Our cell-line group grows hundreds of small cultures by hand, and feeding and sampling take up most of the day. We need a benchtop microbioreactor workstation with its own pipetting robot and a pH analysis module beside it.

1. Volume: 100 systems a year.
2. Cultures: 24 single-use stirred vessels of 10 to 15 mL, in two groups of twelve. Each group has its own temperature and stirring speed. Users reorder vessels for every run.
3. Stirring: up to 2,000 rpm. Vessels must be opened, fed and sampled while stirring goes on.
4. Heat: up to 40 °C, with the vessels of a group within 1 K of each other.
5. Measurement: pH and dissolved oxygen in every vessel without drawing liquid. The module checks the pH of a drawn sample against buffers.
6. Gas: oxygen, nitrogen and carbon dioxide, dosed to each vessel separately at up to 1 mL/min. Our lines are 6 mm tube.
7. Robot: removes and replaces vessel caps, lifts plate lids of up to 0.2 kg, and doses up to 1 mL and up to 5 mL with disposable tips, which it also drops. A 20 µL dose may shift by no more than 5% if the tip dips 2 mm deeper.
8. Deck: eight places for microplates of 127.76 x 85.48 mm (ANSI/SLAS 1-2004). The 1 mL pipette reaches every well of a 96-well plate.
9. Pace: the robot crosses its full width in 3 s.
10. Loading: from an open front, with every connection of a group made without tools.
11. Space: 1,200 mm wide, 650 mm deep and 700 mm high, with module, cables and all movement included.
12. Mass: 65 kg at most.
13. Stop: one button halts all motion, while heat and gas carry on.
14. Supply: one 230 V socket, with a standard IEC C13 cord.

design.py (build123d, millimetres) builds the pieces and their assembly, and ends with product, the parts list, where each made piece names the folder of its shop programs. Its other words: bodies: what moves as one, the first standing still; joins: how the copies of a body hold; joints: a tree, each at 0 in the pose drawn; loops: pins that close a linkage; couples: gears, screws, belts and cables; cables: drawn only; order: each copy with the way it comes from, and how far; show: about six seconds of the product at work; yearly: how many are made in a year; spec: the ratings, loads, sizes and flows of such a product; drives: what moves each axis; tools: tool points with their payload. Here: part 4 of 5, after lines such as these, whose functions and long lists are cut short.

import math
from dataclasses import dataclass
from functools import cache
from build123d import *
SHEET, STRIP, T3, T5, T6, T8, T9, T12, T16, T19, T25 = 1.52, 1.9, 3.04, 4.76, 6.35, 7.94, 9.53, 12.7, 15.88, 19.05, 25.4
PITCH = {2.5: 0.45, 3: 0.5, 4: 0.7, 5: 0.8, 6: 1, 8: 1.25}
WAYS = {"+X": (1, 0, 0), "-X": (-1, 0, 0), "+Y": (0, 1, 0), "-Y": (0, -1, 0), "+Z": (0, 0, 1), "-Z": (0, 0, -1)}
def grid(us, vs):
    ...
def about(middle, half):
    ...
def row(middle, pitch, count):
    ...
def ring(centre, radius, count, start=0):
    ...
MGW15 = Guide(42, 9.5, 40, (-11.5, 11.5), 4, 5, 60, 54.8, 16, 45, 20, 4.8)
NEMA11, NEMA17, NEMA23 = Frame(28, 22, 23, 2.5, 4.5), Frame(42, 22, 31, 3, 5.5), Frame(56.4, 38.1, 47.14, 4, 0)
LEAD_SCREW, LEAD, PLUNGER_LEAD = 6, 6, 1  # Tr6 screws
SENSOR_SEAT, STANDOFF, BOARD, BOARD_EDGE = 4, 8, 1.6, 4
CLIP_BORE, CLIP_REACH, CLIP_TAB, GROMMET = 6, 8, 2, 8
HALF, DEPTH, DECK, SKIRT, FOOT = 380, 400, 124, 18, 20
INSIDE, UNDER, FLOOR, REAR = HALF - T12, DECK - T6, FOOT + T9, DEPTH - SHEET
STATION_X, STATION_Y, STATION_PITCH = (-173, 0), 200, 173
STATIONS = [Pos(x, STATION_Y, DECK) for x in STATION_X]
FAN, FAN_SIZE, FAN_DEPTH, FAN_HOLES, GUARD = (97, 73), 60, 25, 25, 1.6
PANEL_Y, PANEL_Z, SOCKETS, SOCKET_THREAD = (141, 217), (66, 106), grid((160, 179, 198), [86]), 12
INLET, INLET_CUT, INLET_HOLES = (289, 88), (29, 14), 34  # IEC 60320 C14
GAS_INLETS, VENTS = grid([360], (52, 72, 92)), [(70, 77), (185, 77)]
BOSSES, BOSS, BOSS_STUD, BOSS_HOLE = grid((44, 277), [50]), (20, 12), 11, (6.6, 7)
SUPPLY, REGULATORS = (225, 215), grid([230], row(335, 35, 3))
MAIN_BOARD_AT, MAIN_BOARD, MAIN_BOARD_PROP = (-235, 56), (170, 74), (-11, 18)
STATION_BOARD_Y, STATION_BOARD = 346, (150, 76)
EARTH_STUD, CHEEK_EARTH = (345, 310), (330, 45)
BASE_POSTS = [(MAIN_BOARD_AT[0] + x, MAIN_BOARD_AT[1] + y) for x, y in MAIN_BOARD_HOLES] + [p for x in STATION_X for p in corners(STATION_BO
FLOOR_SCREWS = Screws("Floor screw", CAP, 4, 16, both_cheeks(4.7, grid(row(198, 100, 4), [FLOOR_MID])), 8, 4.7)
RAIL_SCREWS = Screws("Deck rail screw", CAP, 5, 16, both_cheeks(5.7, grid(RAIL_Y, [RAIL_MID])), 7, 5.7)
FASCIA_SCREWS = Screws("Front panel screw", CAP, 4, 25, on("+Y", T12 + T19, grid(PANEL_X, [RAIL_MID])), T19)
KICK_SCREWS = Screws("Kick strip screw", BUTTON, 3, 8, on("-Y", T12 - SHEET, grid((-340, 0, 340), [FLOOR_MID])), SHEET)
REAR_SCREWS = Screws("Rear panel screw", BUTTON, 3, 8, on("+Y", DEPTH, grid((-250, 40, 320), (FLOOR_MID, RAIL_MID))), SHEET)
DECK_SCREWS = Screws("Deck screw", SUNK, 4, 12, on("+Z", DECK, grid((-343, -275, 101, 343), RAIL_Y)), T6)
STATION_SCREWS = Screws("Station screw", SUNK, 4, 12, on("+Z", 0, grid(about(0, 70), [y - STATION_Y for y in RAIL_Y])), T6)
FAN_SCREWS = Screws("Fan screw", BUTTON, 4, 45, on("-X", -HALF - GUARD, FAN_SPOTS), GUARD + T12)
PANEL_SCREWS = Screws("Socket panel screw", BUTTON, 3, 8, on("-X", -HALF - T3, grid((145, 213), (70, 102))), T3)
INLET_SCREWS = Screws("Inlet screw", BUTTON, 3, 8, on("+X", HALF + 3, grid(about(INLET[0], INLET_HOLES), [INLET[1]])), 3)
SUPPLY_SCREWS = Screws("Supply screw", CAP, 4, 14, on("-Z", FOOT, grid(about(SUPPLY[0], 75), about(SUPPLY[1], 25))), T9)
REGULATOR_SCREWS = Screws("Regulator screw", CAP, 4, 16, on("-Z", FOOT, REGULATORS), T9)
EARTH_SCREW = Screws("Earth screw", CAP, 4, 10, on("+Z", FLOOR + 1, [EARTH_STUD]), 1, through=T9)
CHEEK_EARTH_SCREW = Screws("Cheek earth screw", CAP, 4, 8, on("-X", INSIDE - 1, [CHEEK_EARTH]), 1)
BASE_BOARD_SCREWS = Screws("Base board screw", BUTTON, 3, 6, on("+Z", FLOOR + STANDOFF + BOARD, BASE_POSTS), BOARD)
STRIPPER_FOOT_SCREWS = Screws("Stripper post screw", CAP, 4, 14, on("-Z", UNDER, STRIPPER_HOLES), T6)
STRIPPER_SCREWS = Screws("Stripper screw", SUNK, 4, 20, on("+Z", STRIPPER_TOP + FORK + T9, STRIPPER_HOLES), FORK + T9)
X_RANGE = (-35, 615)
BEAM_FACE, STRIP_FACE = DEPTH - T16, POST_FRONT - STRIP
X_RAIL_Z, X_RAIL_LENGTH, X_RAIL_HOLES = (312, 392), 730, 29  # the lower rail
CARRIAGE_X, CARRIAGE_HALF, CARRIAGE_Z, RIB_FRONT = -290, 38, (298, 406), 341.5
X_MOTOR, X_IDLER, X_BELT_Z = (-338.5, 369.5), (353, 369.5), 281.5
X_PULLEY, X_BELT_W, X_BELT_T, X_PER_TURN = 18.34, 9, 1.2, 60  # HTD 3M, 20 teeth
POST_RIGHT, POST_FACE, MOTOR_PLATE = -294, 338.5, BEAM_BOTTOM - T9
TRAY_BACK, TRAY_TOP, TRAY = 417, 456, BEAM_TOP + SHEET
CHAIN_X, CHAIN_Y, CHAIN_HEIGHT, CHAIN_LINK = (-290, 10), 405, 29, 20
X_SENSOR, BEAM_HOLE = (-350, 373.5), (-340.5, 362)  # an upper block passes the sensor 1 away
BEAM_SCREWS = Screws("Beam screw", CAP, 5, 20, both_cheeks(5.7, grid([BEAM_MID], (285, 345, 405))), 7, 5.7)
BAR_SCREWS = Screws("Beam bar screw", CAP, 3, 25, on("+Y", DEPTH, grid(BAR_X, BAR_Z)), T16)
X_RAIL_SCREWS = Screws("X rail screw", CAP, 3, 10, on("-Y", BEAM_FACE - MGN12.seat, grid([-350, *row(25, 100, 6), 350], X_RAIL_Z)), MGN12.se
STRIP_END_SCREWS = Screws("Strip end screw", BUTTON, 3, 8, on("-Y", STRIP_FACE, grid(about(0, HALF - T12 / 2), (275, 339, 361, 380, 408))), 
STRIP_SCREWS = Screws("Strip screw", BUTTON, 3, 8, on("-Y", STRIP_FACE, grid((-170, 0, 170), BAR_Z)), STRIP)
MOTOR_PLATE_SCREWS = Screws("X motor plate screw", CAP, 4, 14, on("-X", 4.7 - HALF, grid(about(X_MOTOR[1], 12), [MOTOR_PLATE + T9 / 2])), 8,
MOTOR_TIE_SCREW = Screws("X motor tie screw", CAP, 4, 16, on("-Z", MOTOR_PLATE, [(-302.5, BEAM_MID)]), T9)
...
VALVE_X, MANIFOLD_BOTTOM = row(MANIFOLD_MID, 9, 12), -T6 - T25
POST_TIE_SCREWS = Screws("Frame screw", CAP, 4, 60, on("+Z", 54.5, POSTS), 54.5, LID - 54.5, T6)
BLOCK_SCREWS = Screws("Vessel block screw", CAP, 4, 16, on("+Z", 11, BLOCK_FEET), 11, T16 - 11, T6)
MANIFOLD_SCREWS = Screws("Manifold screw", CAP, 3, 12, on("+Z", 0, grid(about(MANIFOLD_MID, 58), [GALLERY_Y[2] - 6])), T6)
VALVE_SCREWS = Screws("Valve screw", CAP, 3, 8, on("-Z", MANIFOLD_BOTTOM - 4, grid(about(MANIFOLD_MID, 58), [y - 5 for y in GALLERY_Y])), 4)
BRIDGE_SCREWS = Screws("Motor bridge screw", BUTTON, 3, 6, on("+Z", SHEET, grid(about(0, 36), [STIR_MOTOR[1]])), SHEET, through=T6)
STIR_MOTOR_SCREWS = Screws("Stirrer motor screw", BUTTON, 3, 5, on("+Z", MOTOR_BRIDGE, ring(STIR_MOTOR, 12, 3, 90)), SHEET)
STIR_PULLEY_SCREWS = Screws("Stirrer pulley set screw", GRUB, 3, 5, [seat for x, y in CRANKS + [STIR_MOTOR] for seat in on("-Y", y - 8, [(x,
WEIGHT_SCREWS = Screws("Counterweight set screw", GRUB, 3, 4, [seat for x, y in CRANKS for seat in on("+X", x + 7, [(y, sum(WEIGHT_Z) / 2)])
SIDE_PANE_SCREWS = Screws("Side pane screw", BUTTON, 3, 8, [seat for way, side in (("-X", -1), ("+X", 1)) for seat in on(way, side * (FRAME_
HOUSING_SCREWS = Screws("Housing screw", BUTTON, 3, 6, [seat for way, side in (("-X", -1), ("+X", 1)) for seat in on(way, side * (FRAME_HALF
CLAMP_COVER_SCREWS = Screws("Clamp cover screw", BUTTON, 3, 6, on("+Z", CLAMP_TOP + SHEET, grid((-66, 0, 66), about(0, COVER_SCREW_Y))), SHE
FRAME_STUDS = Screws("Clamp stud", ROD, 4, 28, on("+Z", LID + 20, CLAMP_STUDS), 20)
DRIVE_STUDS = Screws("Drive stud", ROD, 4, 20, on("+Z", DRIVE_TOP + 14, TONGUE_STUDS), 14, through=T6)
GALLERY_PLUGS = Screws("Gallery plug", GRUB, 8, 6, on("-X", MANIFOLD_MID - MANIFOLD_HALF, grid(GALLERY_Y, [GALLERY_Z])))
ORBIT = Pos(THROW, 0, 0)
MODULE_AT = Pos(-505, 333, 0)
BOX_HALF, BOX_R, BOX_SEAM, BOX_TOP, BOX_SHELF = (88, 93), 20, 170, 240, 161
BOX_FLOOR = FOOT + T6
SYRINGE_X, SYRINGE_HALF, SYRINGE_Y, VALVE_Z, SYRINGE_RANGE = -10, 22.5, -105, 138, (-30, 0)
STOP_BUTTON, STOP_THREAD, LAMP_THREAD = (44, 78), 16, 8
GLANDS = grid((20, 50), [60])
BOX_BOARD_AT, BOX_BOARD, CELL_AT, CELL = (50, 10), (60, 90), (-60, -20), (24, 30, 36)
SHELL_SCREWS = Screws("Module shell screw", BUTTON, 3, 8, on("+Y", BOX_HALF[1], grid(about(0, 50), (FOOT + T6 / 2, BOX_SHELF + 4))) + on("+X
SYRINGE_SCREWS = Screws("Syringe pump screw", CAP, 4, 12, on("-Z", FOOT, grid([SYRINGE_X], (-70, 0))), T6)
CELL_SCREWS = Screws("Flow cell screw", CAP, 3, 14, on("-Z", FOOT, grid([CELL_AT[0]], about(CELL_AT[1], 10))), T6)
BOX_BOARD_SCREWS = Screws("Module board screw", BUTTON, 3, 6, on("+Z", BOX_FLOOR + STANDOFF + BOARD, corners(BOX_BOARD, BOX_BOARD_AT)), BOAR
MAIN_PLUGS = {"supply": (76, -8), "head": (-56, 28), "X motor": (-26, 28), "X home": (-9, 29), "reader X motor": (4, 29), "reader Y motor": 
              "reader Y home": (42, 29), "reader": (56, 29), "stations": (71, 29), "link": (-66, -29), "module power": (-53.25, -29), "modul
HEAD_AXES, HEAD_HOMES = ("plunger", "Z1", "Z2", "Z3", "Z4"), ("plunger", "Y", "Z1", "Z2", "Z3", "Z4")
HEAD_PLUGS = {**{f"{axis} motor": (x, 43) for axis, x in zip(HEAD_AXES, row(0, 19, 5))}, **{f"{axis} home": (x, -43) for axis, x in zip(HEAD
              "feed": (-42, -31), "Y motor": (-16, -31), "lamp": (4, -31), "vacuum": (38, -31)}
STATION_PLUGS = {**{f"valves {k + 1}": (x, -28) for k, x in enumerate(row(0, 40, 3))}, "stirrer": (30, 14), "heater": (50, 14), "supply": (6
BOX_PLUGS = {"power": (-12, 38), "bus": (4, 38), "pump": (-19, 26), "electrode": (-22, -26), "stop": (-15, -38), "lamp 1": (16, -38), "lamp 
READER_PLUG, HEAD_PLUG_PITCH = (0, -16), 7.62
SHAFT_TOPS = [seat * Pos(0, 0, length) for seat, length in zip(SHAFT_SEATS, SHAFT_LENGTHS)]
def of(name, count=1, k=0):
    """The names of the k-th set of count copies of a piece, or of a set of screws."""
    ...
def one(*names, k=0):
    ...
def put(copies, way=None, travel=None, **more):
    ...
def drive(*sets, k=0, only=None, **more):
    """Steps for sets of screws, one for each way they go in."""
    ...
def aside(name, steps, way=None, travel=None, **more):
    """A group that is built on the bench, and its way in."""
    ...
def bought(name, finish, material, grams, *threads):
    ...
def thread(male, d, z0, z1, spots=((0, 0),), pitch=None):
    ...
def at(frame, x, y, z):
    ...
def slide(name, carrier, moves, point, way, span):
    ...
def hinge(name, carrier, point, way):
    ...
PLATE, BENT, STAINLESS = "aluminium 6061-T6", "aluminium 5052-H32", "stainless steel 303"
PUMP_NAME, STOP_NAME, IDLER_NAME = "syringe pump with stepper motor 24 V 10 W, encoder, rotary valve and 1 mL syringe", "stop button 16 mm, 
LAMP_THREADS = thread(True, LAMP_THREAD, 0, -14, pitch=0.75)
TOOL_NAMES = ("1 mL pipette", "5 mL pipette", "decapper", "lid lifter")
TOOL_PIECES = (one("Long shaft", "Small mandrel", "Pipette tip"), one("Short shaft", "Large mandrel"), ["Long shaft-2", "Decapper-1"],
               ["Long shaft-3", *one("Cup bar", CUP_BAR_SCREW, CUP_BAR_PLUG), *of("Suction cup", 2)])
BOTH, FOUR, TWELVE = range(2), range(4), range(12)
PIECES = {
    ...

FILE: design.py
    "Earth lug": bought("ring terminal M4", "tin", "copper", 1),
    "Cable chain": bought("cable chain 14 x 29, fixed run", "black plastic", "PA6", 55),
    "Chain terminal": bought("chain end terminal block, 16 poles", "black plastic", "PA6", 14, thread(False, 3, 0, 7, grid(about(0, 7), [0]))),
    "Y buffer": bought("rubber buffer 10 x 11 with M4 stud", "black rubber", "steel", 4, thread(True, 4, 0, -6)),
    "Suction cup": bought("suction cup 24 with M5 nipple", "black rubber", "brass", 4, thread(True, 5, 0, -4)),
    "Pipette tip": bought("disposable pipette tip 1 mL", "clear", "PP", 1),
    "Vacuum pump": bought("diaphragm vacuum pump 24 V 3 W with two valves", "dark grey plastic", "PA6", 85),
    "Head lamp": bought("panel lamp 8 mm, 24 V 15 mA, amber", "#b8860b plastic", "brass", 4, LAMP_THREADS),
    "Green lamp": bought("panel lamp 8 mm, 24 V 15 mA, green", "#1d5c45 plastic", "brass", 4, LAMP_THREADS),
    "Red lamp": bought("panel lamp 8 mm, 24 V 15 mA, red", "#b0141e plastic", "brass", 4, LAMP_THREADS),
    "Liquid port": bought("bulkhead union M8 for 2 mm tube", "black plastic", "PP", 1, thread(True, LAMP_THREAD, 0, -12, pitch=0.75)),
    "Stop switch": bought(STOP_NAME, "#e8b818 plastic", "PA6", 14, thread(True, STOP_THREAD, 0, -10, pitch=1)), "Stop button": bought(STOP_NAME, "#b01810 plastic", "PA6", 2),
    "Stop switch nut": bought("switch ring nut M16 x 1", "nickel", "brass", 3, thread(False, STOP_THREAD, 0, 4, pitch=1)),
    "Valve bank": bought("bank of 12 miniature solenoid valves, 24 V 0.5 W each, normally closed", "dark grey plastic", "PBT-GF30", 110),
    "Heater": bought("foil heater 24 V 40 W in two pads, with Pt1000 sensor and thermal cut-out", "#a8481c plastic", "polyimide", 6),
    "Pane knob": bought("knurled thumb screw M4 x 10", "black plastic", "steel", 4, thread(True, 4, 0, -10)),
    "Sparge tube": bought("sparge tube 1.6 x 0.8 with inlet filter", "white plastic", "HDPE", 0.1),
    "Syringe pump": bought(PUMP_NAME, "#c9c8c6 paint", BENT, 760, thread(False, 4, BOX_FLOOR, BOX_FLOOR + 7, grid([SYRINGE_X], (-70, 0)))),
    "Syringe valve": bought(PUMP_NAME, "#eadcc0 plastic", "PTFE", 55), "Syringe": bought(PUMP_NAME, "#77757e plastic", "glass", 14), "Syringe plunger": bought(PUMP_NAME, "black paint", "steel", 25),
    "pH electrode": bought("pH electrode with M8 thread", "dark blue plastic", "glass", 18, thread(True, 8, 0, -8)),
    "Buffer bottle": bought("bottle of pH buffer, 60 mL", "white plastic", "HDPE", 75),
}
MADE_THREADS = {
    "Lifting boss": thread(True, 8, -2, -BOSS_STUD), **{name: thread(True, 6, -2, -TOOL_STUD) for name in ("Small mandrel", "Large mandrel", "Decapper")},
    **{name: thread(False, 6, 0, 10) + thread(False, 6, length, length - 10) for name, length in (("Long shaft", LONG_SHAFT), ("Short shaft", SHORT_SHAFT))},
    **{name: [{"male": False, "d": 8, "pitch": PITCH[8], "from": [side * HALF, y, z], "to": [side * INSIDE, y, z]} for y, z in BOSSES] for name, side in (("Left cheek", -1), ("Right cheek", 1))},
    "Socket panel": [{"male": False, "d": SOCKET_THREAD, "pitch": 1, "from": [-HALF - T3, y, z], "to": [-HALF, y, z]} for y, z in SOCKETS]}
PIECES.update({name: {**PIECES[name], "threads": threads} for name, threads in MADE_THREADS.items()})

BODIES = {
    "frame": ["Floor-1"],
    "arm": [*of("X block", 4), *one("X carriage", "Belt jaw", "Arm", "Arm foot", "Arm cap", "Rack", "Y rail", "Y buffer", "Y bumper", "Y home flag", "Chain terminal", X_BLOCK_SCREWS, JAW_SCREWS,
                                    ROOT_SCREWS, FOOT_SCREWS, Y_RAIL_SCREWS, RACK_SCREWS, ARM_CAP_SCREWS, TERMINAL_SCREWS, EAR_CLIP_SCREW), "Feed clip-3"],
    "X rotor": one("X rotor", "X pulley", X_PULLEY_SCREW), "X idler": one("Idler pulley"),
    "head": [*one("Y block", "Saddle", "Spine", "Shelf", "Head floor", "Left cover", "Right cover", "Y motor", "Yoke rail", "Plunger motor", "Pump block", "Large O-ring", "Small O-ring",
                  "Vacuum pump", "Head board", "Head lamp", "Head lamp nut", "Yoke stop", Y_BLOCK_SCREWS, Y_MOTOR_SCREWS, SADDLE_SCREWS, SHELF_SCREWS, HEAD_FLOOR_SCREWS, HEAD_MOTOR_SCREWS,
                  YOKE_RAIL_SCREWS, PUMP_SCREWS, HEAD_SENSOR_SCREWS, VACUUM_SCREWS, FEED_CLIP_SCREW, HEAD_BOARD_SCREWS, COVER_SCREWS),
             *of("Pump fitting", 2), *of("Feed clip", 2), *of("Grommet", 5), *of("Tube bush", 4), *of("Head home sensor", 6), *of("Head standoff", 4), *(c for k in FOUR for c in one("Z rail", "Z motor", Z_RAIL_SCREWS, k=k))],
    "Y rotor": one("Y rotor", "Pinion", PINION_SCREW),
    **{tool: one("Z block", "Z nut", "Z slider", "Shaft fitting", Z_BLOCK_SCREWS, Z_NUT_SCREWS, SHAFT_SCREW, k=k) + TOOL_PIECES[k] for k, tool in enumerate(TOOL_NAMES)},
    **{f"{tool} screw": one("Z lead screw", k=k) for k, tool in enumerate(TOOL_NAMES)},
    "yoke": one("Yoke block", "Yoke", "Plunger nut", "Large piston", "Small piston", YOKE_SCREWS, YOKE_NUT_SCREWS, PISTON_SCREWS), "plunger screw": one("Plunger lead screw"),
    "reader carriage": ["Reader home sensor-2", *one("Reader X block", "Reader carriage", "Reader X nut", "Reader Y rail", "Reader Y motor", "Reader clip", READER_BLOCK_SCREWS, READER_CROSS_SCREWS,
                                                     READER_X_NUT_SCREWS, READER_Y_MOTOR_SCREWS, READER_Y_SENSOR_SCREW, CARRIAGE_CLIP_SCREW)],
    "reader X screw": one("Reader X lead screw", "End bearing inner ring"), "reader Y screw": one("Reader Y lead screw"),
    "reader head": one("Reader Y block", "Reader slider", "Reader Y nut", "Reader board", "Reader hood", "Glow filter", READER_SLIDER_SCREWS, READER_Y_NUT_SCREWS, HOOD_SCREWS),
    **{f"stirrer drive {k + 1}": one("Stirrer motor rotor", k=k) + [of("Stirrer pulley", 3, k)[2], of(STIR_PULLEY_SCREWS, k=k)[2]] for k in BOTH},
    **{f"crank {2 * k + c + 1}": one("Crank", "Counterweight", "Link bearing inner ring", k=2 * k + c) + of("Crank bearing inner ring", 2, 2 * k + c)
       + [of("Stirrer pulley", 3, k)[c], of(STIR_PULLEY_SCREWS, k=k)[c], of(WEIGHT_SCREWS, k=k)[c]] for k in BOTH for c in BOTH},
    **{f"orbit {k + 1}": one("Drive cover", "Drive plate", DRIVE_STUDS, k=k) + of("Link bearing outer ring", 2, k) + of("Drive nut", 2, k) + of("Drive pin", 12, k) for k in BOTH},
    **{f"stirrer {n + 1}": one("Stirrer", "Rotor", k=n) for n in range(24)},  # a tongue between two dogs couples the two; one body
    "syringe plunger": one("Syringe plunger"),
}

JOINTS = [
    slide("X", "frame", "arm", (CARRIAGE_X, BEAM_FACE, X_RAIL_Z[1]), "+X", X_RANGE),
    hinge("X rotor", "frame", (*X_MOTOR, X_BELT_Z), "+Z"), hinge("X idler", "frame", (*X_IDLER, X_BELT_Z), "+Z"),
    slide("Y", "arm", "head", (ARM_RIGHT, Y_BLOCK, Y_RAIL_Z), "+Y", Y_RANGE), hinge("Y rotor", "head", (PINION_X, *Y_MOTOR), "+X"),
    # The full stroke is for the vessels, the stripper and the free deck; over other places the controller stops a tool short
    *({**slide(f"Z {tool}", "head", tool, (x, SPINE_BACK, Z_BLOCK), "+Z", Z_RANGE), "after": {"X": OVER_FREE_DECK}} for tool, x in zip(TOOL_NAMES, TOOL_X)),
    *(hinge(f"{tool} screw", "head", (x, SCREW_Y, SHELF_TOP), "+Z") for tool, x in zip(TOOL_NAMES, TOOL_X)),
    slide("plunger", "head", "yoke", (YOKE_RAIL_X, SPINE_BACK, YOKE_BLOCK), "+Z", PLUNGER_RANGE), hinge("plunger screw", "head", (YOKE_SCREW_X, SCREW_Y, SHELF_TOP), "+Z"),
    slide("reader X", "frame", "reader carriage", (*READER, FLOOR), "+X", READER_X_RANGE), hinge("reader X screw", "frame", (READER_MOTOR_X, *READER_SCREW), "+X"),
    slide("reader Y", "reader carriage", "reader head", (READER[0], READER_BLOCK, READER_PLATE[1]), "+Y", READER_Y_RANGE),
    hinge("reader Y screw", "reader carriage", (READER[0], READER_WALL[1], READER_AXIS_Z), "+Y"),
    *(hinge(f"stirrer drive {k + 1}", "frame", at(STATIONS[k], *STIR_MOTOR, STIR_BELT_Z), "+Z") for k in BOTH),
    *(hinge(f"crank {2 * k + c + 1}", "frame", at(STATIONS[k], *CRANKS[c], PANE_MID), "+Z") for k in BOTH for c in BOTH),
    *(hinge(f"orbit {k + 1}", f"crank {2 * k + 1}", at(STATIONS[k] * ORBIT, *CRANKS[0], DRIVE_TOP - 4), "+Z") for k in BOTH),
    *(hinge(f"stirrer {12 * k + n + 1}", "frame", at(STATIONS[k], *STIRRERS[n], LID), "+Z") for k in BOTH for n in TWELVE),
    slide("syringe", "frame", "syringe plunger", at(MODULE_AT, SYRINGE_X, SYRINGE_Y, 71), "+Z", SYRINGE_RANGE),
]

LOOPS = [
    *({"between": [f"orbit {k + 1}", f"crank {2 * k + 2}"], "at": at(STATIONS[k] * ORBIT, *CRANKS[1], DRIVE_TOP - 4), "axis": WAYS["+Z"]} for k in BOTH),
    *({"between": [f"orbit {k + 1}", f"stirrer {12 * k + n + 1}"], "at": at(STATIONS[k] * ORBIT, *STIRRERS[n], CLAMP_TOP - 2), "axis": WAYS["+Z"]} for k in BOTH for n in TWELVE),
]

COUPLES = [
    {"follows": "X rotor", "drive": "X", "ratio": 360 / X_PER_TURN, "between": ["Belt jaw-1", "X pulley-1"], "belt": "X belt-1"},
    {"follows": "X idler", "drive": "X rotor", "between": ["Idler pulley-1", "X pulley-1"], "belt": "X belt-1"},
    {"follows": "Y rotor", "drive": "Y", "ratio": 360 / (math.pi * MODULE * PINION_TEETH), "between": ["Pinion-1", "Rack-1"]},
    *({"follows": f"{tool} screw", "drive": f"Z {tool}", "ratio": -360 / LEAD, "between": one("Z lead screw", "Z nut", k=k), "unit": True} for k, tool in enumerate(TOOL_NAMES)),
    {"follows": "plunger screw", "drive": "plunger", "ratio": -360 / PLUNGER_LEAD, "between": one("Plunger lead screw", "Plunger nut"), "unit": True},
    *({"follows": f"reader {a} screw", "drive": f"reader {a}", "ratio": -360 / LEAD, "between": one(f"Reader {a} lead screw", f"Reader {a} nut"), "unit": True} for a in "XY"),
    *({"follows": f"crank {2 * k + c + 1}", "drive": f"stirrer drive {k + 1}", "between": [of("Stirrer pulley", 3, k)[n] for n in (c, 2)], "belt": f"Stirrer belt-{k + 1}"} for k in BOTH for c in BOTH),
]

DRIVES = [
    {"joint": "X", "by": one("X motor", "X rotor"), "rated": 70, "peak": 100, "speed": 300},
    {"joint": "Y", "by": one("Y motor", "Y rotor"), "rated": 30, "peak": 42, "speed": 300},
    *({"joint": f"Z {tool}", "by": one("Z motor", "Z lead screw", k=k), "rated": 35, "peak": 55, "speed": 150} for k, tool in enumerate(TOOL_NAMES)),
    {"joint": "plunger", "by": one("Plunger motor", "Plunger lead screw"), "rated": 60, "peak": 120, "speed": 7},
    {"joint": "reader X", "by": one("Reader X motor", "Reader X lead screw"), "rated": 60, "peak": 100, "speed": 100},
    {"joint": "reader Y", "by": one("Reader Y motor", "Reader Y lead screw"), "rated": 35, "peak": 55, "speed": 100},
    *({"joint": f"stirrer drive {k + 1}", "by": one("Stirrer motor", "Stirrer motor rotor", k=k), "rated": 0.05, "peak": 0.12, "speed": 12000} for k in BOTH),
    {"joint": "syringe", "by": one("Syringe pump", "Syringe plunger"), "rated": 60, "peak": 70, "speed": 25},
]

# Set screws, studs and the screws of the stirrer drives go in with thread lock; plugs and the tools' studs with thread sealant.
JOINS = [
    *([pin, "Right deck-1", "press"] for pin in of("Place pin", 12)),
    *([pin, f"Station plate-{k + 1}", "press"] for k in BOTH for pin in of("Place pin", 2, 6 + k)),
    *([pin, f"Drive plate-{k + 1}", "press"] for k in BOTH for pin in of("Drive pin", 12, k)),
    *([f"Heater-{k + 1}", f"Vessel block-{k + 1}", "glue"] for k in BOTH),
    *([f"Crank bearing outer ring-{n + 1}", f"Station frame-{n // 4 + 1}", "press"] for n in range(8)),
    *([f"Crank bearing inner ring-{n + 1}", f"Crank-{n // 2 + 1}", "glue"] for n in range(8)),  # retaining compound
    *([f"Link bearing outer ring-{n + 1}", f"Drive cover-{n // 2 + 1}", "press"] for n in FOUR),
    *([f"Link bearing inner ring-{n + 1}", f"Crank-{n + 1}", "glue"] for n in FOUR),  # retaining compound
    *([*one("Vessel top", "Vessel body", k=n), "weld"] for n in range(24)),  # ultrasonic
    *([*one(piece, "Vessel top", k=n), how] for n in range(24) for piece, how in (("Sparge tube", "press"), ("Vessel cap", "rests"))),
    *([bush, "Shelf-1", "press"] for bush in of("Tube bush", 4)),
    ["Cup bar-1", "Long shaft-3", "glue"], ["Glow filter-1", "Reader hood-1", "glue"],  # retaining compound, which seals the air way; epoxy at the filter's rim
    ["End bearing outer ring-1", "Reader end bracket-1", "press"], ["End bearing inner ring-1", "Reader X lead screw-1", "press"],
    ["X bumper-1", "Left cheek-1", "glue"], ["X bumper-2", "Right cheek-1", "glue"], ["Y bumper-1", "Arm cap-1", "glue"],
    ["Pipette tip-1", "Small mandrel-1", "press"],
    ["Mains plug-1", "Mains inlet-1", "press"],  # its spring contacts hold it
    ["Module top-1", "Module lid-1", "weld"],  # TIG, ground flush
    ["Module lid-1", "Module shell-1", "rests"],
    *([bottle, "Module shelf-1", "rests"] for bottle in of("Buffer bottle", 2)),
]


def station_steps(k):
    """A culture station with its drive and manifold, built on the bench."""
    pulleys, inner, outer = of("Stirrer pulley", 3, k), of("Crank bearing inner ring", 4, k), of("Crank bearing outer ring", 4, k)
    fittings = [put(of("Gallery fitting", 3, k), "+X", 10), *([put(of("Gallery fitting", 3, 2), "-X", 10)] if k else drive(GALLERY_PLUGS))]
    return [
        put(one("Station plate", k=k)), put(of("Place pin", 2, 6 + k), "+Z", 15),
        *aside(f"manifold {k + 1}", [put(one("Manifold", k=k)), *fittings, put(of("Outlet nipple", 12, k), "-Y", 8), put(of("Valve bank", 3, k), "-Z", 30), *drive(VALVE_SCREWS, k=k)], "-Z", 30), *drive(MANIFOLD_SCREWS, k=k),
        put(of("Block washer", 4, k), "+Z", 10), put(one("Vessel block", k=k), "+Z", 30), *drive(BLOCK_SCREWS, k=k), put(one("Heater", k=k), "+Z", 30),
        *aside(f"stirrer motor {k + 1}", [put(one("Motor bridge", k=k)), put(one("Stirrer motor", "Stirrer motor rotor", k=k), "-Z", 50), *drive(STIR_MOTOR_SCREWS, k=k),
                                          put(pulleys[2:], "+Z", 25), *drive(STIR_PULLEY_SCREWS, k=k, only=[2])], "+Z", 40), *drive(BRIDGE_SCREWS, k=k),
        put(of("Frame post", 4, k), "+Z", 20),
        *aside(f"station frame {k + 1}", [
            put(one("Station frame", k=k)), *drive(FRAME_STUDS, k=k), put(of("Port nipple", 12, k), "-Z", 8),
            *(put([inner[n], outer[n]], "-Z" if n % 2 else "+Z", 10) for n in FOUR), put(of("Crank", 2, k), "+Z", 50),
            put(pulleys[:2], "-Z", 40), *drive(STIR_PULLEY_SCREWS, k=k, only=[0, 1]), put(of("Counterweight", 2, k), "-Z", 20), *drive(WEIGHT_SCREWS, k=k)], "+Z", 60),
        *drive(POST_TIE_SCREWS, k=k), put(one("Stirrer belt", k=k), in_place="wound"),
        *aside(f"drive cover {k + 1}", [put(one("Drive cover", k=k)), *drive(DRIVE_STUDS, k=k),
                                        *(put(one("Link bearing inner ring", "Link bearing outer ring", k=2 * k + c), "-Z", 10) for c in BOTH)], "+Z", 30),
        put(one("Drive housing", k=k), "+Y", 120), *drive(HOUSING_SCREWS, k=k),
        *(put([pane], way, 10) for pane, way in zip(of("Side pane", 2, k), ("-X", "+X"))), *drive(SIDE_PANE_SCREWS, k=k),
        put(one("Front pane", k=k), "+Z", 70), put(of("Pane knob", 2, k), "-Y", 15)]


def loading_steps(k):
    """The operator loads a station: vessels, clamp plate, drive plate."""
    vessels = [step for n in range(12 * k, 12 * k + 12) for step in aside(f"vessel {n + 1}", [
        put(one("Vessel body", k=n)), put(one("Stirrer", k=n), "+Z", 70), put(one("Vessel top", k=n), "+Z", 12), put(one("Sparge tube", k=n), "+Z", 85),
        put(one("Vessel cap", k=n), "+Z", 12)], "+Z", 95)]
    return [
        *vessels,
        *aside(f"clamp plate {k + 1}", [put(one("Clamp plate", k=k)), put(of("Rotor", 12, k), "+Z", 12), put(of("Channel seal", 2, k), "+Z", 10),
                                        put(one("Clamp cover", k=k), "+Z", 10), *drive(CLAMP_COVER_SCREWS, k=k), put(of("Port seal", 2, k), "-Z", 10)], "+Z", 35),
        put(of("Clamp nut", 2, k), "+Z", 20),
        *aside(f"drive plate {k + 1}", [put(one("Drive plate", k=k)), put(of("Drive pin", 12, k), "-Z", 10)], "+Z", 30), put(of("Drive nut", 2, k), "+Z", 15)]


READER_STEPS = [
    put(one("Reader X rail", "Reader X block"), "+Z", 20), *drive(READER_RAIL_SCREWS), put(["Reader home sensor-1"], "+Z", 20), *drive(READER_X_SENSOR_SCREW),
    *aside("reader carriage", [put(one("Reader carriage")), put(one("Reader X nut"), "-X", 30), *drive(READER_X_NUT_SCREWS)], "+Z", 20), *drive(READER_BLOCK_SCREWS),
    put(one("Reader Y rail", "Reader Y block"), "+Z", 45), *drive(READER_CROSS_SCREWS), put(["Reader home sensor-2"], "+Z", 45), *drive(READER_Y_SENSOR_SCREW),
    *aside("reader slider", [put(one("Reader slider")), put(one("Reader Y nut"), "+Y", 15), *drive(READER_Y_NUT_SCREWS)], "+Z", 40), *drive(READER_SLIDER_SCREWS),
    put(one("Reader Y motor", "Reader Y lead screw"), "+Y", 110), *drive(READER_Y_MOTOR_SCREWS),
    put(one("Reader board"), "+Z", 10), *aside("reader hood", [put(one("Reader hood")), put(one("Glow filter"), "-Z", 12)], "+Z", 10), *drive(HOOD_SCREWS),
    put(of("Reader clip", 2), "+Z", 60), *drive(CARRIAGE_CLIP_SCREW, FLOOR_CLIP_SCREW),
    *aside("reader motor", [put(one("Reader motor bracket")), put(one("Reader X motor", "Reader X lead screw"), "-X", 380), *drive(READER_X_MOTOR_SCREWS)], "-X", 470),
    *aside("reader end", [put(one("Reader end bracket")), put(one("End bearing inner ring", "End bearing outer ring"), "-X", 10)], path=[[10, 0, 0], [0, 0, 80]]), *drive(BRACKET_SCREWS)]

BASE_STEPS = [
    put(one("Floor")), put(of("Foot", 6), "-Z", 15), *READER_STEPS,
    put(one("Supply"), "+Z", 90), *drive(SUPPLY_SCREWS), put(of("Regulator", 3), "+Z", 90), *drive(REGULATOR_SCREWS), put(one("Earth lug"), "+Z", 90), *drive(EARTH_SCREW),
    put(of("Base standoff", len(BASE_POSTS)), "+Z", 90), put(one("Main board") + of("Station board", 2), "+Z", 90), *drive(BASE_BOARD_SCREWS),
    *aside("left cheek", [put(one("Left cheek")), put(one("Fan"), "+X", 10), put(one("Fan guard"), "-X", 10), *drive(FAN_SCREWS), put(of("Fan nut", 4), "+X", 10),
                          put(one("Socket panel"), "-X", 10), *drive(PANEL_SCREWS), put(of("Socket", 3), "-X", 20), put(of("Lifting boss", 2), "-X", 15), put(["X bumper-1"], "+X", 30)], "-X", 40),
    *aside("right cheek", [put(one("Right cheek")), put(one("Mains inlet"), "+X", 50), *drive(INLET_SCREWS), put(of("Gas inlet", 3), "+X", 10), put(of("Gas inlet", 3, 1), "-X", 35),
                           put(of("Lifting boss", 2, 1), "+X", 15), put(["X bumper-2", "Earth lug-2"], "-X", 45), *drive(CHEEK_EARTH_SCREW)], "+X", 40), *drive(FLOOR_SCREWS),
    *aside("front", [put(one("Front rail")), put(one("Front panel"), "-Y", 10), *drive(FASCIA_SCREWS)], "-Y", 40), put(one("Rear rail"), "+Y", 30), *drive(RAIL_SCREWS),
    put(one("Kick strip"), "-Y", 20), *drive(KICK_SCREWS), put(one("Rear panel"), "+Y", 10), *drive(REAR_SCREWS),
    *aside("station 1", station_steps(0), "+Z", 380), *drive(STATION_SCREWS),
    # The second station slides along the rails on to the three gas tubes that stand in the first one's manifold.
    *aside("station 2", station_steps(1), path=[[20, 0, 0], [0, 0, 380]]), *drive(STATION_SCREWS, k=1),
    *aside("left deck", [put(one("Left deck")), put(one("Stripper post"), "+Z", 10), *drive(STRIPPER_FOOT_SCREWS)], "+Z", 320),
    *aside("right deck", [put(one("Right deck")), put(of("Place pin", 12), "+Z", 20)], "+Z", 320), *drive(DECK_SCREWS),
    put(one("Stripper fork"), "+Z", 200), put(one("Stripper plate"), "+Z", 200), *drive(STRIPPER_SCREWS)]

BEAM_STEPS = [
    *aside("beam", [
        put(one("Beam plate")), *(put([f"X rail-{k + 1}", *of("X block", 2, k)], "-Y", 20) for k in BOTH), *drive(X_RAIL_SCREWS), put(one("X home sensor"), "-Y", 20), *drive(X_SENSOR_SCREW),
        put(one("Top bar", "Bottom bar"), "-Y", 20), *drive(BAR_SCREWS), put(one("Idler axle", "Idler pulley"), "-Y", 40), *drive(IDLER_SCREW),
        *aside("X motor", [put(one("X motor plate")), put(one("X motor", "X rotor"), "-Z", 30), *drive(X_MOTOR_SCREWS), put(one("X pulley"), "+Z", 20), *drive(X_PULLEY_SCREW)], "-Z", 35),
        *drive(MOTOR_TIE_SCREW), put(one("X carriage"), "-Y", 40), *drive(X_BLOCK_SCREWS), put(one("X belt"), in_place="wound"), put(one("Belt jaw"), "-Y", 25), *drive(JAW_SCREWS),
        put(one("Post cover"), "-Z", 90), *drive(POST_SCREWS)], "+Y", 70), *drive(BEAM_SCREWS, MOTOR_PLATE_SCREWS),
    put(one("Lower strip", "Middle strip", "Upper strip"), "-Y", 400), *drive(STRIP_END_SCREWS, STRIP_SCREWS),
    put(one("Cable duct"), "+Y", 10), *drive(DUCT_SCREWS), put(one("Cable tray"), "+Z", 10), *drive(TRAY_SCREWS), put(one("Cable chain"), "+Z", 40), *drive(CHAIN_SCREWS)]

HEAD_STEPS = [
    put(one("Spine")), *(put(one("Z rail", "Z block", k=k), "+Y", 15) for k in FOUR), *(s for k in FOUR for s in drive(Z_RAIL_SCREWS, k=k)),
    put(one("Yoke rail", "Yoke block"), "+Y", 15), *drive(YOKE_RAIL_SCREWS), put(of("Head home sensor", 6), "+Y", 15), *drive(HEAD_SENSOR_SCREWS),
    put([*of("Grommet", 5), "Yoke stop-1", "Feed clip-2"], "+Y", 20), put(["Feed clip-1"], "-Y", 10), *drive(FEED_CLIP_SCREW),
    *aside("Y motor", [put(one("Saddle")), put(one("Y motor", "Y rotor"), "+X", 30), *drive(Y_MOTOR_SCREWS), put(one("Pinion"), "-X", 20), *drive(PINION_SCREW)], "-Y", 10), *drive(SADDLE_SCREWS),
    *(s for k in FOUR for s in [*aside(f"slider {k + 1}", [put(one("Z slider", k=k)), put(one("Z nut", k=k), "-Z", 15), *drive(Z_NUT_SCREWS, k=k)], "+Y", 50), *drive(Z_BLOCK_SCREWS, k=k)]),
    *aside("yoke", [put(one("Yoke")), put(one("Plunger nut"), "-Z", 35), *drive(YOKE_NUT_SCREWS), put(one("Large piston", "Small piston"), "+Z", 10), *drive(PISTON_SCREWS)], "+Y", 50), *drive(YOKE_SCREWS),
    *aside("shelf", [put(one("Shelf")), put(of("Tube bush", 4), "-Z", 10), *(put(one("Z motor", "Z lead screw", k=k), "+Z", 210) for k in FOUR), put(one("Plunger motor", "Plunger lead screw"), "+Z", 110), *drive(HEAD_MOTOR_SCREWS),
                     put(one("Large O-ring", "Small O-ring"), "+Z", 50), put(one("Pump block"), "+Z", 50), *drive(PUMP_SCREWS), put(of("Pump fitting", 2), "+Z", 10)], "+Z", 240),
    *drive(SHELF_SCREWS), put(one("Head floor"), "-Z", 15), *drive(HEAD_FLOOR_SCREWS),
    put(of("Long shaft", 3) + one("Short shaft"), "+Z", 260), *(s for k in FOUR for s in drive(SHAFT_SCREW, k=k)), put(of("Shaft fitting", 4), "+Z", 90),
    put(one("Small mandrel", "Large mandrel", "Decapper"), "-Z", 110), put(one("Pipette tip"), "-Z", 110),
    *aside("lid lifter", [put(one("Cup bar")), *drive(CUP_BAR_PLUG), put(of("Suction cup", 2), "-Z", 10)], "-Z", 60), *drive(CUP_BAR_SCREW),
    put(one("Vacuum pump"), "-Y", 55), *drive(VACUUM_SCREWS), put(of("Head standoff", 4), "-Y", 55)]

UNDER_Y_BLOCK = [n for n, seat in enumerate(Y_RAIL_SCREWS.seats) if abs(seat.position.Y - Y_BLOCK) < MGW15.block_l / 2 + 4]
ARM_STEPS = [
    *aside("arm", [put(one("Arm")), put(one("Arm foot"), "+Y", 10), *drive(ROOT_SCREWS), put(one("Chain terminal"), "+Y", 10), *drive(TERMINAL_SCREWS),
                   put(one("Y rail", "Y block"), "+X", 60), *drive(Y_RAIL_SCREWS, only=[n for n in range(2 * Y_RAIL_HOLES) if n not in UNDER_Y_BLOCK]),
                   *drive(Y_RAIL_SCREWS, only=UNDER_Y_BLOCK, aside={"Y block-1": [0, -120, 0]}),
                   put(one("Rack"), "+X", 60), *drive(RACK_SCREWS), put(one("Y buffer"), "+X", 60), put(one("Y home flag"), "+Z", 110)], "-Y", 360), *drive(FOOT_SCREWS),
    *aside("head", HEAD_STEPS, path=[[17, 0, 0], [0, -420, 0]]), *drive(Y_BLOCK_SCREWS), put(["Feed clip-3"], "-Y", 10), *drive(EAR_CLIP_SCREW),
    put(one("Head board"), "-Y", 340), *drive(HEAD_BOARD_SCREWS),
    put(one("Left cover"), "-X", 90), *aside("right cover", [put(one("Right cover")), put(one("Head lamp"), "-Y", 20), put(one("Head lamp nut"), "+Y", 120)], "+X", 200), *drive(COVER_SCREWS),
    *aside("arm cap", [put(one("Arm cap")), put(one("Y bumper"), "+Y", 10)], "-Y", 10), *drive(ARM_CAP_SCREWS)]

MODULE_STEPS = [
    put(one("Module floor")), put(of("Module foot", 4), "-Z", 15), put(of("Module standoff", 4), "+Z", 15), put(one("Module board"), "+Z", 10), *drive(BOX_BOARD_SCREWS),
    put(one("Flow cell"), "+Z", 20), *drive(CELL_SCREWS), put(one("pH electrode"), "+Z", 20), put(["Cell fitting-1"], "-Y", 10), put(["Cell fitting-2"], "+Y", 10),
    *aside("module shell", [put(one("Module shell")), put(one("Red lamp") + of("Liquid port", 4), "-Y", 20), put(of("Panel nut", 7)[2:], "+Y", 20),
                            put(one("Stop switch", "Stop button"), "-Y", 35), put(one("Stop switch nut"), "+Y", 35), put(of("Gland", 2), "+Y", 15), put(of("Gland nut", 2), "-Y", 15)], "+Z", 130),
    put(one("Syringe pump", "Syringe valve", "Syringe", "Syringe plunger"), "-Y", 120), *drive(SYRINGE_SCREWS),
    put(one("Module shelf"), "+Z", 20), *drive(SHELL_SCREWS), put(of("Buffer bottle", 2), "+Z", 15),
    *aside("module lid", [put(one("Module lid")), put(one("Module top"), "+Z", 10), put(of("Green lamp", 2), "-Y", 20), put(of("Panel nut", 2), "+Y", 20)], "+Z", 70)]

ORDER = [*BASE_STEPS, *BEAM_STEPS, *loading_steps(0), *loading_steps(1), *ARM_STEPS, *aside("module", MODULE_STEPS, "-X", 30),
         put(of("Cable plug", 3), "-X", 15), put(one("Mains plug"), "+X", 25)]


# ================================================================ cables and tubes
# Rails: 230 V, 2 A from the fused inlet to the supply; the floor and the inlet's cheek are earthed, each at a stud of its own.
#   24 V, 16 A from the supply: 8 A to the main board (10 A fuse), 4 A to each station board (5 A fuse).
#   On the main and head boards, resettable fuses guard the thin leads. 5 V, 0.5 A from a converter on each controller board.
#   24 V drive rail, 7 A, from the main board's relay, whose coil hangs on the module's stop button. The boards share one RS-485 bus.
# Main board: X motor (own driver and encoder, 3 A, drive rail), X home switch, reader X and Y motors (A4988, 0.8 A, drive rail), their home
#   switches, reader board, fan (MOSFET), and three sockets: computer, module supply with the stop loop, module bus. Each has a cable and plug of its own.
#   Each socket is wired on poles of its own, so that a plug in the wrong one meets only ground: 1 and 2 the computer's link, 3 and 4 the bus,
#   5 the 24 V, 6 the stop loop, 7 and 8 ground.
# Head board, on the drive rail through the flat band and the coiled feed: Y motor (own driver and encoder, 1.5 A), four Z motors and the plunger
#   motor (A4988, 0.67 A), six home switches, vacuum pump with its two valves, and the lamp (MOSFETs).
# Station boards: stirrer motor (own driver and Hall encoder, 1.3 A, enabled by the drive rail through a 0.1 A fuse), heater (MOSFET, 1.7 A) with its Pt1000,
#   36 gas valves (TPIC6B595, 21 mA each) by three flat cables; timed pulses at 0.2 bar through the restrictor in each outlet meter the gas.
# Module board: syringe pump (own driver, 0.5 A, behind the stop button), pH electrode (buffer amplifier), three lamps (MOSFETs).
def cable(d, finish, *runs):
    """A run is a body and the corners that the cable follows on it, in bends of three diameters; between two runs it hangs free."""
    through = []
    for body, *corners in runs:
        points = [Vector(*p) for p in corners]
        for k, (a, b) in enumerate(zip(points, points[1:])):
            way, reach = (b - a).normalized(), min(3.2 * d, (b - a).length / (1.05 if k in (0, len(points) - 2) else 2.1))
            ends = a + way * reach * (k > 0), b - way * reach * (k < len(points) - 2)
            through += [[body, [round(v, 2) for v in p], [round(v, 3) for v in way]] for p in ends]
    return {"d": d, "finish": finish, "through": through}


def cores(lead):
    """A thin lead of any number of cores as two halves, out and back, parted at the terminals"""
    d, through = lead["d"] / 2, lead["through"]
    shifts = [[0.36 * d] * 3 if 0 < k < len(through) - 1 else [1.3 * (1 - abs(v)) for v in way] for k, (_, _, way) in enumerate(through)]
    return [{**lead, "d": d, "through": [[body, [round(v + side * s, 2) for v, s in zip(p, shift)], way] for (body, p, way), shift in zip(through, shifts)]} for side in (-1, 1)]


def fixed(d, finish, frame, *corners):
    return cable(d, finish, ("frame", *(at(frame, *p) for p in corners)))


def drop(centre, plug, level, height):
    """The last two corners of a cable that comes down on a board's plug."""
    return [(centre[0] + plug[0], centre[1] + plug[1], z) for z in (level + height, level)]


def to_main(name, height=34):
    return drop(MAIN_BOARD_AT, MAIN_PLUGS[name], BOARD_TOP, height)


def to_station(k, name, height=22):
    return drop((STATION_X[k], STATION_BOARD_Y), STATION_PLUGS[name], BOARD_TOP, height)


def to_module(name, height=26):
    return drop(BOX_BOARD_AT, BOX_PLUGS[name], BOX_FLOOR + STANDOFF + BOARD, height)


def to_head(name, height=20):
    x, z, face = HEAD_BOARD_AT[0] + HEAD_PLUGS[name][0], HEAD_BOARD_AT[1] + HEAD_PLUGS[name][1], SPINE_FRONT - STANDOFF - BOARD
    return [(x, face - height, z), (x, face, z)]


def terminal(y):
    """Up from a terminal of the supply."""
    return [(SUPPLY[0] + 100, y, FLOOR + 22), (SUPPLY[0] + 100, y, 94)]


def feed_coil(rear, front):
    """The corners of the feed's coil, four to a turn: it is entered downward on its left, and left at its top."""
    square, count = ring(FEED_COIL, COIL_R * math.sqrt(2), 4, 225), round(4 * COIL_TURNS)
    levels = [rear, *row((rear + front) / 2, (front - rear) / count, count - 2), front]
    return [(square[k % 4][0], y, square[k % 4][1]) for k, y in enumerate(levels)]


def reader_loop(plug, height, place, *start):
    """On through the carriage's clip, free to the floor's clip, and to the main board; place: where it lies in the clips."""
    (x0, y0), (x1, y1) = ((x + CLIP_REACH + place[0], y) for x, y in READER_CLIPS)
    z0, z1 = (z + CLIP_BORE / 2 + 1 + place[1] for z in (NUT_POST_TOP, FLOOR))
    return (("reader carriage", *start, (x0, y0 + 16, z0), (x0, y0 - 26, z0)),
            ("frame", (x1, y1 + 10, z1), (x1, y1 - 18, z1), (-135, y1 - 18, BOARD_TOP + height), *to_main(plug, height)))


CORD_BLACK, LEAD_GREY, EARTH, TUBE = "black rubber", "dark grey plastic", "#5d9c2a plastic", "white plastic"

BOARD_TOP, BENCH, INLET_BACK, FITTING = FLOOR + STANDOFF + BOARD, Location(), HALF - 42, 14
BAND = list(zip(row(MAIN_BOARD_AT[0] + MAIN_PLUGS["head"][0], HEAD_PLUG_PITCH, 4), row(-323.5, HEAD_PLUG_PITCH, 4), row(TRAY + CHAIN_HEIGHT / 2, -6.2, 4)))
BAND_Y, BAND_TURN, TERMINAL_Y = MAIN_BOARD_AT[1] + MAIN_PLUGS["head"][1], 150, RIB_FRONT + 5

MAINS_CABLES = [
    fixed(7, CORD_BLACK, BENCH, (HALF + 52, INLET[0] + 13, INLET[1]), (HALF + 85, INLET[0] + 13, INLET[1]), (HALF + 85, INLET[0] + 45, 3.6), (HALF + 60, DEPTH + 70, 3.6)),
    *(fixed(2.5, colour, BENCH, *terminal(y), (SUPPLY[0] + 100, y_in, 94), (INLET_BACK, y_in, 94))
      for colour, y, y_in in (("#6b4226 plastic", 256, 280), ("#2757a8 plastic", 246, 288), (EARTH, 236, 296))),
    fixed(2.5, EARTH, BENCH, (INLET_BACK, 303, 82), (316, 303, 82), (316, EARTH_STUD[1], FLOOR + 2), (EARTH_STUD[0] - 16, EARTH_STUD[1], FLOOR + 2)),
    fixed(2.5, EARTH, BENCH, (INSIDE - 2, CHEEK_EARTH[0] - 16, CHEEK_EARTH[1]), (INSIDE - 2, 296, CHEEK_EARTH[1]), (319, 296, CHEEK_EARTH[1]), (319, EARTH_STUD[1], FLOOR + 2), (EARTH_STUD[0] - 16, EARTH_STUD[1], FLOOR + 2)),
    fixed(5, CORD_BLACK, BENCH, *terminal(175), (SUPPLY[0] + 100, 48, 94), (250, 48, 73), *to_main("supply")),
    *(fixed(4, CORD_BLACK, BENCH, *terminal(y), (106, y, 94), (106, 392, 60), (STATION_X[k] + 90, 392, 61), *to_station(k, "supply")) for k, y in enumerate((205, 215)))]

BASE_CABLES = [
    *(cable(6, CORD_BLACK, ("frame", (x0, BAND_Y, BOARD_TOP), (x0, BAND_Y, 88), (x0, 160, 88), (x1, 270, 72), (x1, CHAIN_Y, 72), (x1, CHAIN_Y, z), (BAND_TURN, CHAIN_Y, z)),
            ("arm", (TERMINAL[0] + 230, TERMINAL_Y + 8, z), (TERMINAL[0] + 60, TERMINAL_Y, z), (TERMINAL[0] + 14, TERMINAL_Y, z))) for x0, x1, z in BAND),
    fixed(5, CORD_BLACK, BENCH, (-320, 361, MOTOR_PLATE - 76), (-320, 361, 100), (-272, 260, 100), (-272, 140, 100), *to_main("X motor", 61)),
    fixed(2.5, LEAD_GREY, BENCH, (X_SENSOR[0] + 12, 379, X_SENSOR[1]), (-329, 379, X_SENSOR[1]), (-329, 379, BEAM_HOLE[1]), (BEAM_HOLE[0], 379, BEAM_HOLE[1]), (BEAM_HOLE[0], 408, BEAM_HOLE[1]),
          (BEAM_HOLE[0], 408, 68), (BEAM_HOLE[0], 150, 68), (-325, 96, 68), *to_main("X home", 29)),
    fixed(3, LEAD_GREY, BENCH, (READER_MOTOR_X - 20, READER_SCREW[0] - 21, 62), (READER_MOTOR_X - 20, 70, 62), *to_main("reader X motor", 23)),
    fixed(2, LEAD_GREY, BENCH, (READER_SENSORS[0][0] - 12, READER_SENSORS[0][1], FLOOR + 4), (-279, READER_SENSORS[0][1], FLOOR + 4), (-263, 152, FLOOR + 4),
          (-263, 99, FLOOR + 4), (-263, 99, 60), *to_main("reader X home", 21)),
    cable(3, LEAD_GREY, *reader_loop("reader Y motor", 37, (1.1, -0.5), (READER[0] + 14, 280, 74), (READER[0] + 31, 280, 74), (READER[0] + 31, 165, 74))),
    cable(2, LEAD_GREY, *reader_loop("reader Y home", 32, (0, 1.5), (READER_SENSORS[1][0], READER_SENSORS[1][1] + 12, 53), (READER_SENSORS[1][0], 243, 53), (READER[0] + 26, 243, 60), (READER[0] + 26, 165, 70))),
    cable(3, LEAD_GREY, ("reader head", (READER[0], READER[1] + READER_PLUG[1], READER_TOP + 3.2), (READER[0], READER[1] - 40, READER_TOP + 3.2)),
          *reader_loop("reader", 45, (-1.1, -0.5), (READER[0] + 12, 132, 96), (READER[0] + 30, 140, 88), (READER[0] + 28, 162, 80))),
    fixed(2, CORD_BLACK, BENCH, (-350, FAN[0] - FAN_SIZE / 2, 66), (-350, 27, 66), *to_main("fan", 27)),
    *(fixed(4, LEAD_GREY, BENCH, (-INSIDE - 1.7, y, z), (-352, y, z), (-352, y, 36), (lane, 140, 36), (lane, 27, 36), (lane, 27, BOARD_TOP + height), *to_main(name, height))
      for (y, z), name, lane, height in zip(SOCKETS, ("link", "module power", "module bus"), (-327, -332, -337), (32, 37, 42))),
    fixed(3, LEAD_GREY, BENCH, *to_station(0, "bus in")[::-1], (-268, 376, 61), (-268, 300, 94), (-268, 110, 94), *to_main("stations", 55)),
    fixed(3, LEAD_GREY, BENCH, *to_station(0, "bus out", 26)[::-1], *to_station(1, "bus in", 26)),
    fixed(5, CORD_BLACK, BENCH, (-HALF - T3 - 40, *SOCKETS[0]), (-446, *SOCKETS[0]), (-446, 178, 36), (-392, 215, 2.6), (-392, DEPTH + 90, 2.6)),  # to the computer
    *(fixed(5, CORD_BLACK, BENCH, (-HALF - T3 - 40, y, z), (-448, y, z), (-448, y + 24, 42), (lane, 226, 14), (lane, 490 + 8 * k, 14), at(MODULE_AT, x, 157 + 8 * k, level), at(MODULE_AT, x, BOX_HALF[1] - 18, level),
            *(at(MODULE_AT, *p) for p in to_module(name, level - BOX_FLOOR - STANDOFF - BOARD)))
      for k, ((y, z), (x, level), name, lane) in enumerate(zip(SOCKETS[1:], GLANDS, ("power", "bus"), (-400, -408))))]

STATION_CABLES = [c for k, station in enumerate(STATIONS) for c in [
    cable(3, LEAD_GREY, ("frame", *(at(station, *p) for p in [(10.5, 153.2, 14), (20, 159, 14), (33, 157, 14), (33, 157, -40)]), *to_station(k, "stirrer", 16))),
    cable(3, "#a8481c plastic", ("frame", *(at(station, *p) for p in [(54, BLOCK_HALF[1] + HEATER, 9), (54, 135, 9), (47, 157, 9), (47, 157, -40)]), *to_station(k, "heater", 16))),
    *(cable(1.5, "grey plastic", ("frame", *(at(station, STATION_PLUGS[f"valves {n + 1}"][0], y - 4, MANIFOLD_BOTTOM - z) for z in (24, 30)), *to_station(k, f"valves {n + 1}", 10))) for n, y in enumerate(GALLERY_Y)),
    *(fixed(2, TUBE, station, (x, GAS_IN, FRAME_UNDER - 3), (x, GAS_IN, OUTLET_Z), (x, MANIFOLD_Y[0] - 3, OUTLET_Z)) for x in VESSEL_X),
    *(fixed(2, TUBE, station, (x, -GAS_IN, FRAME_UNDER - 3), (x, -GAS_IN, OUTLET_Z), (x + 9, 3 - VESSEL_ROW, OUTLET_Z), (x + 9, MANIFOLD_Y[0] - 3, OUTLET_Z)) for x in VESSEL_X)]]

GAS_TUBES = [c for (y_in, z_in), (x, y), gallery, colour in zip(GAS_INLETS[::-1], REGULATORS, GALLERY_Y, ("#2757a8 plastic", TUBE, "black plastic")) for c in [  # oxygen, nitrogen, carbon dioxide
    cable(6, colour, ("frame", (INSIDE - 6, y_in, z_in), (INSIDE - FITTING - 4, y_in, z_in)), ("frame", (x + 28, y, FLOOR + 15), (x + 22, y, FLOOR + 15))),
    cable(6, colour, ("frame", (x - 22, y, FLOOR + 15), (x - 28, y, FLOOR + 15)), ("frame", *(at(STATIONS[1], MANIFOLD_MID + MANIFOLD_HALF + u, gallery, GALLERY_Z) for u in (FITTING + 6, 6)))),
    cable(6, colour, ("frame", at(STATIONS[1], MANIFOLD_MID - MANIFOLD_HALF - 6, gallery, GALLERY_Z), at(STATIONS[0], MANIFOLD_MID + MANIFOLD_HALF + 6, gallery, GALLERY_Z)))]]

PUMP_TOP, SENSOR_Y, MOTOR_FACE = SHELF_TOP + PUMP_HEIGHT + FITTING, SPINE_BACK + 3.7, SCREW_Y - NEMA11.size / 2
FEED = (FEED_CLIP[0] + CLIP_REACH, SPINE_FRONT - CLIP_BORE / 2 - 1)
COIL_REAR, COIL_FRONT = ARM_ROOT - CLIP_BORE / 2 - 1, SPINE_BACK + CLIP_BORE / 2 + 1
COIL_TAIL, COIL_TOP, FEED_RISER = (FEED_COIL[0] - COIL_R, COIL_REAR), FEED_COIL[1] + COIL_R, (-374, 242)
HEAD_CABLES = [
    # The feed: PUR spiral cable, heat-set, with straight tails. All its turns, from Feed clip-3 on the arm's foot to Feed clip-2 behind the spine,
    # are free, and open evenly as the head runs forward; they are drawn closed, on the head
    cable(6, CORD_BLACK, ("arm", (TERMINAL[0] - 14, TERMINAL_Y - 4, TERMINAL[1]), (COIL_TAIL[0], TERMINAL_Y - 5, TERMINAL[1]), (*COIL_TAIL, 380), (*COIL_TAIL, EAR_Z[0])),
          ("head", (*COIL_TAIL, FEED_COIL[1] + 2), *feed_coil(COIL_REAR, COIL_FRONT), (FEED_RISER[0], COIL_FRONT, COIL_TOP), (*FEED_RISER, COIL_TOP), (*FEED_RISER, 373),
           (*FEED, 397), (*FEED, 461), (-261, 238, 461), *to_head("feed", 24))),
    *(cable(2.5, LEAD_GREY, ("head", (x, MOTOR_FACE, 512), (x, 243, 512), (to_head(f"{axis} motor")[0][0], 243, 492), *to_head(f"{axis} motor"))) for axis, x in zip(HEAD_AXES, (YOKE_SCREW_X, *TOOL_X))),
    *(cable(2, LEAD_GREY, ("head", (x, SENSOR_Y, z - 12), (u, SENSOR_Y + 2, w), (u, 266, w), (u, 267, 359.5), (min(u, -168), 248, 359.5), *to_head(f"{axis} home", 14)))
      for axis, (x, z), (u, w) in zip(HEAD_HOMES[2:], HEAD_SENSORS, SENSOR_HOLES)),
    *(cable(2, LEAD_GREY, ("head", *start, (u, SENSOR_Y + 3, SENSOR_HOLES[4][1]), (u, y + 6, SENSOR_HOLES[4][1]), (u, y + 6, 453), (-272, y, 453), (-272, y, 385), *to_head(f"{axis} home", 262.4 - y)))
      for axis, start, u, y in (("plunger", [(HEAD_SENSORS[4][0], SENSOR_Y, HEAD_SENSORS[4][1] - 12)], SENSOR_HOLES[4][0] - 1, 246),
                                ("Y", [(x, SENSOR_Y, HEAD_SENSORS[5][1]) for x in (HEAD_SENSORS[5][0] - 12, -348)], SENSOR_HOLES[4][0] + 1, 243))),
    cable(4, CORD_BLACK, ("head", (SADDLE_LEFT + T9 + 56, 236, Y_MOTOR[1] - 8), (-214, 236, Y_MOTOR[1] - 8), (-214, 236, 366), *to_head("Y motor", 26))),
    cable(2.5, CORD_BLACK, ("head", (VACUUM_PUMP[0] + 9, SPINE_FRONT - 30, VACUUM_PUMP[1]), (VACUUM_PUMP[0] + 9, 230, VACUUM_PUMP[1]), *to_head("vacuum", 32))),
    cable(2, CORD_BLACK, ("head", (HEAD_LAMP[0], HEAD_Y[0] + 14, HEAD_LAMP[1]), (HEAD_LAMP[0], 250, HEAD_LAMP[1]), (HEAD_LAMP[0], 250, 297), (-219, 228, 297), *to_head("lamp", 34)))]


def from_shaft(k, rise):
    return TOOL_NAMES[k], at(SHAFT_TOPS[k], 0, 0, 6), at(SHAFT_TOPS[k], 0, 0, FITTING + rise)


def hairpin(k, y, reach):
    """The slack for a tool's stroke, which lies in front of the motors."""
    x = TOOL_X[k]
    return (x, TOOL_Y, 514), (x, TOOL_Y, 531), (x, y, 529), (x + reach, y, 521), (x + reach, y, 495)
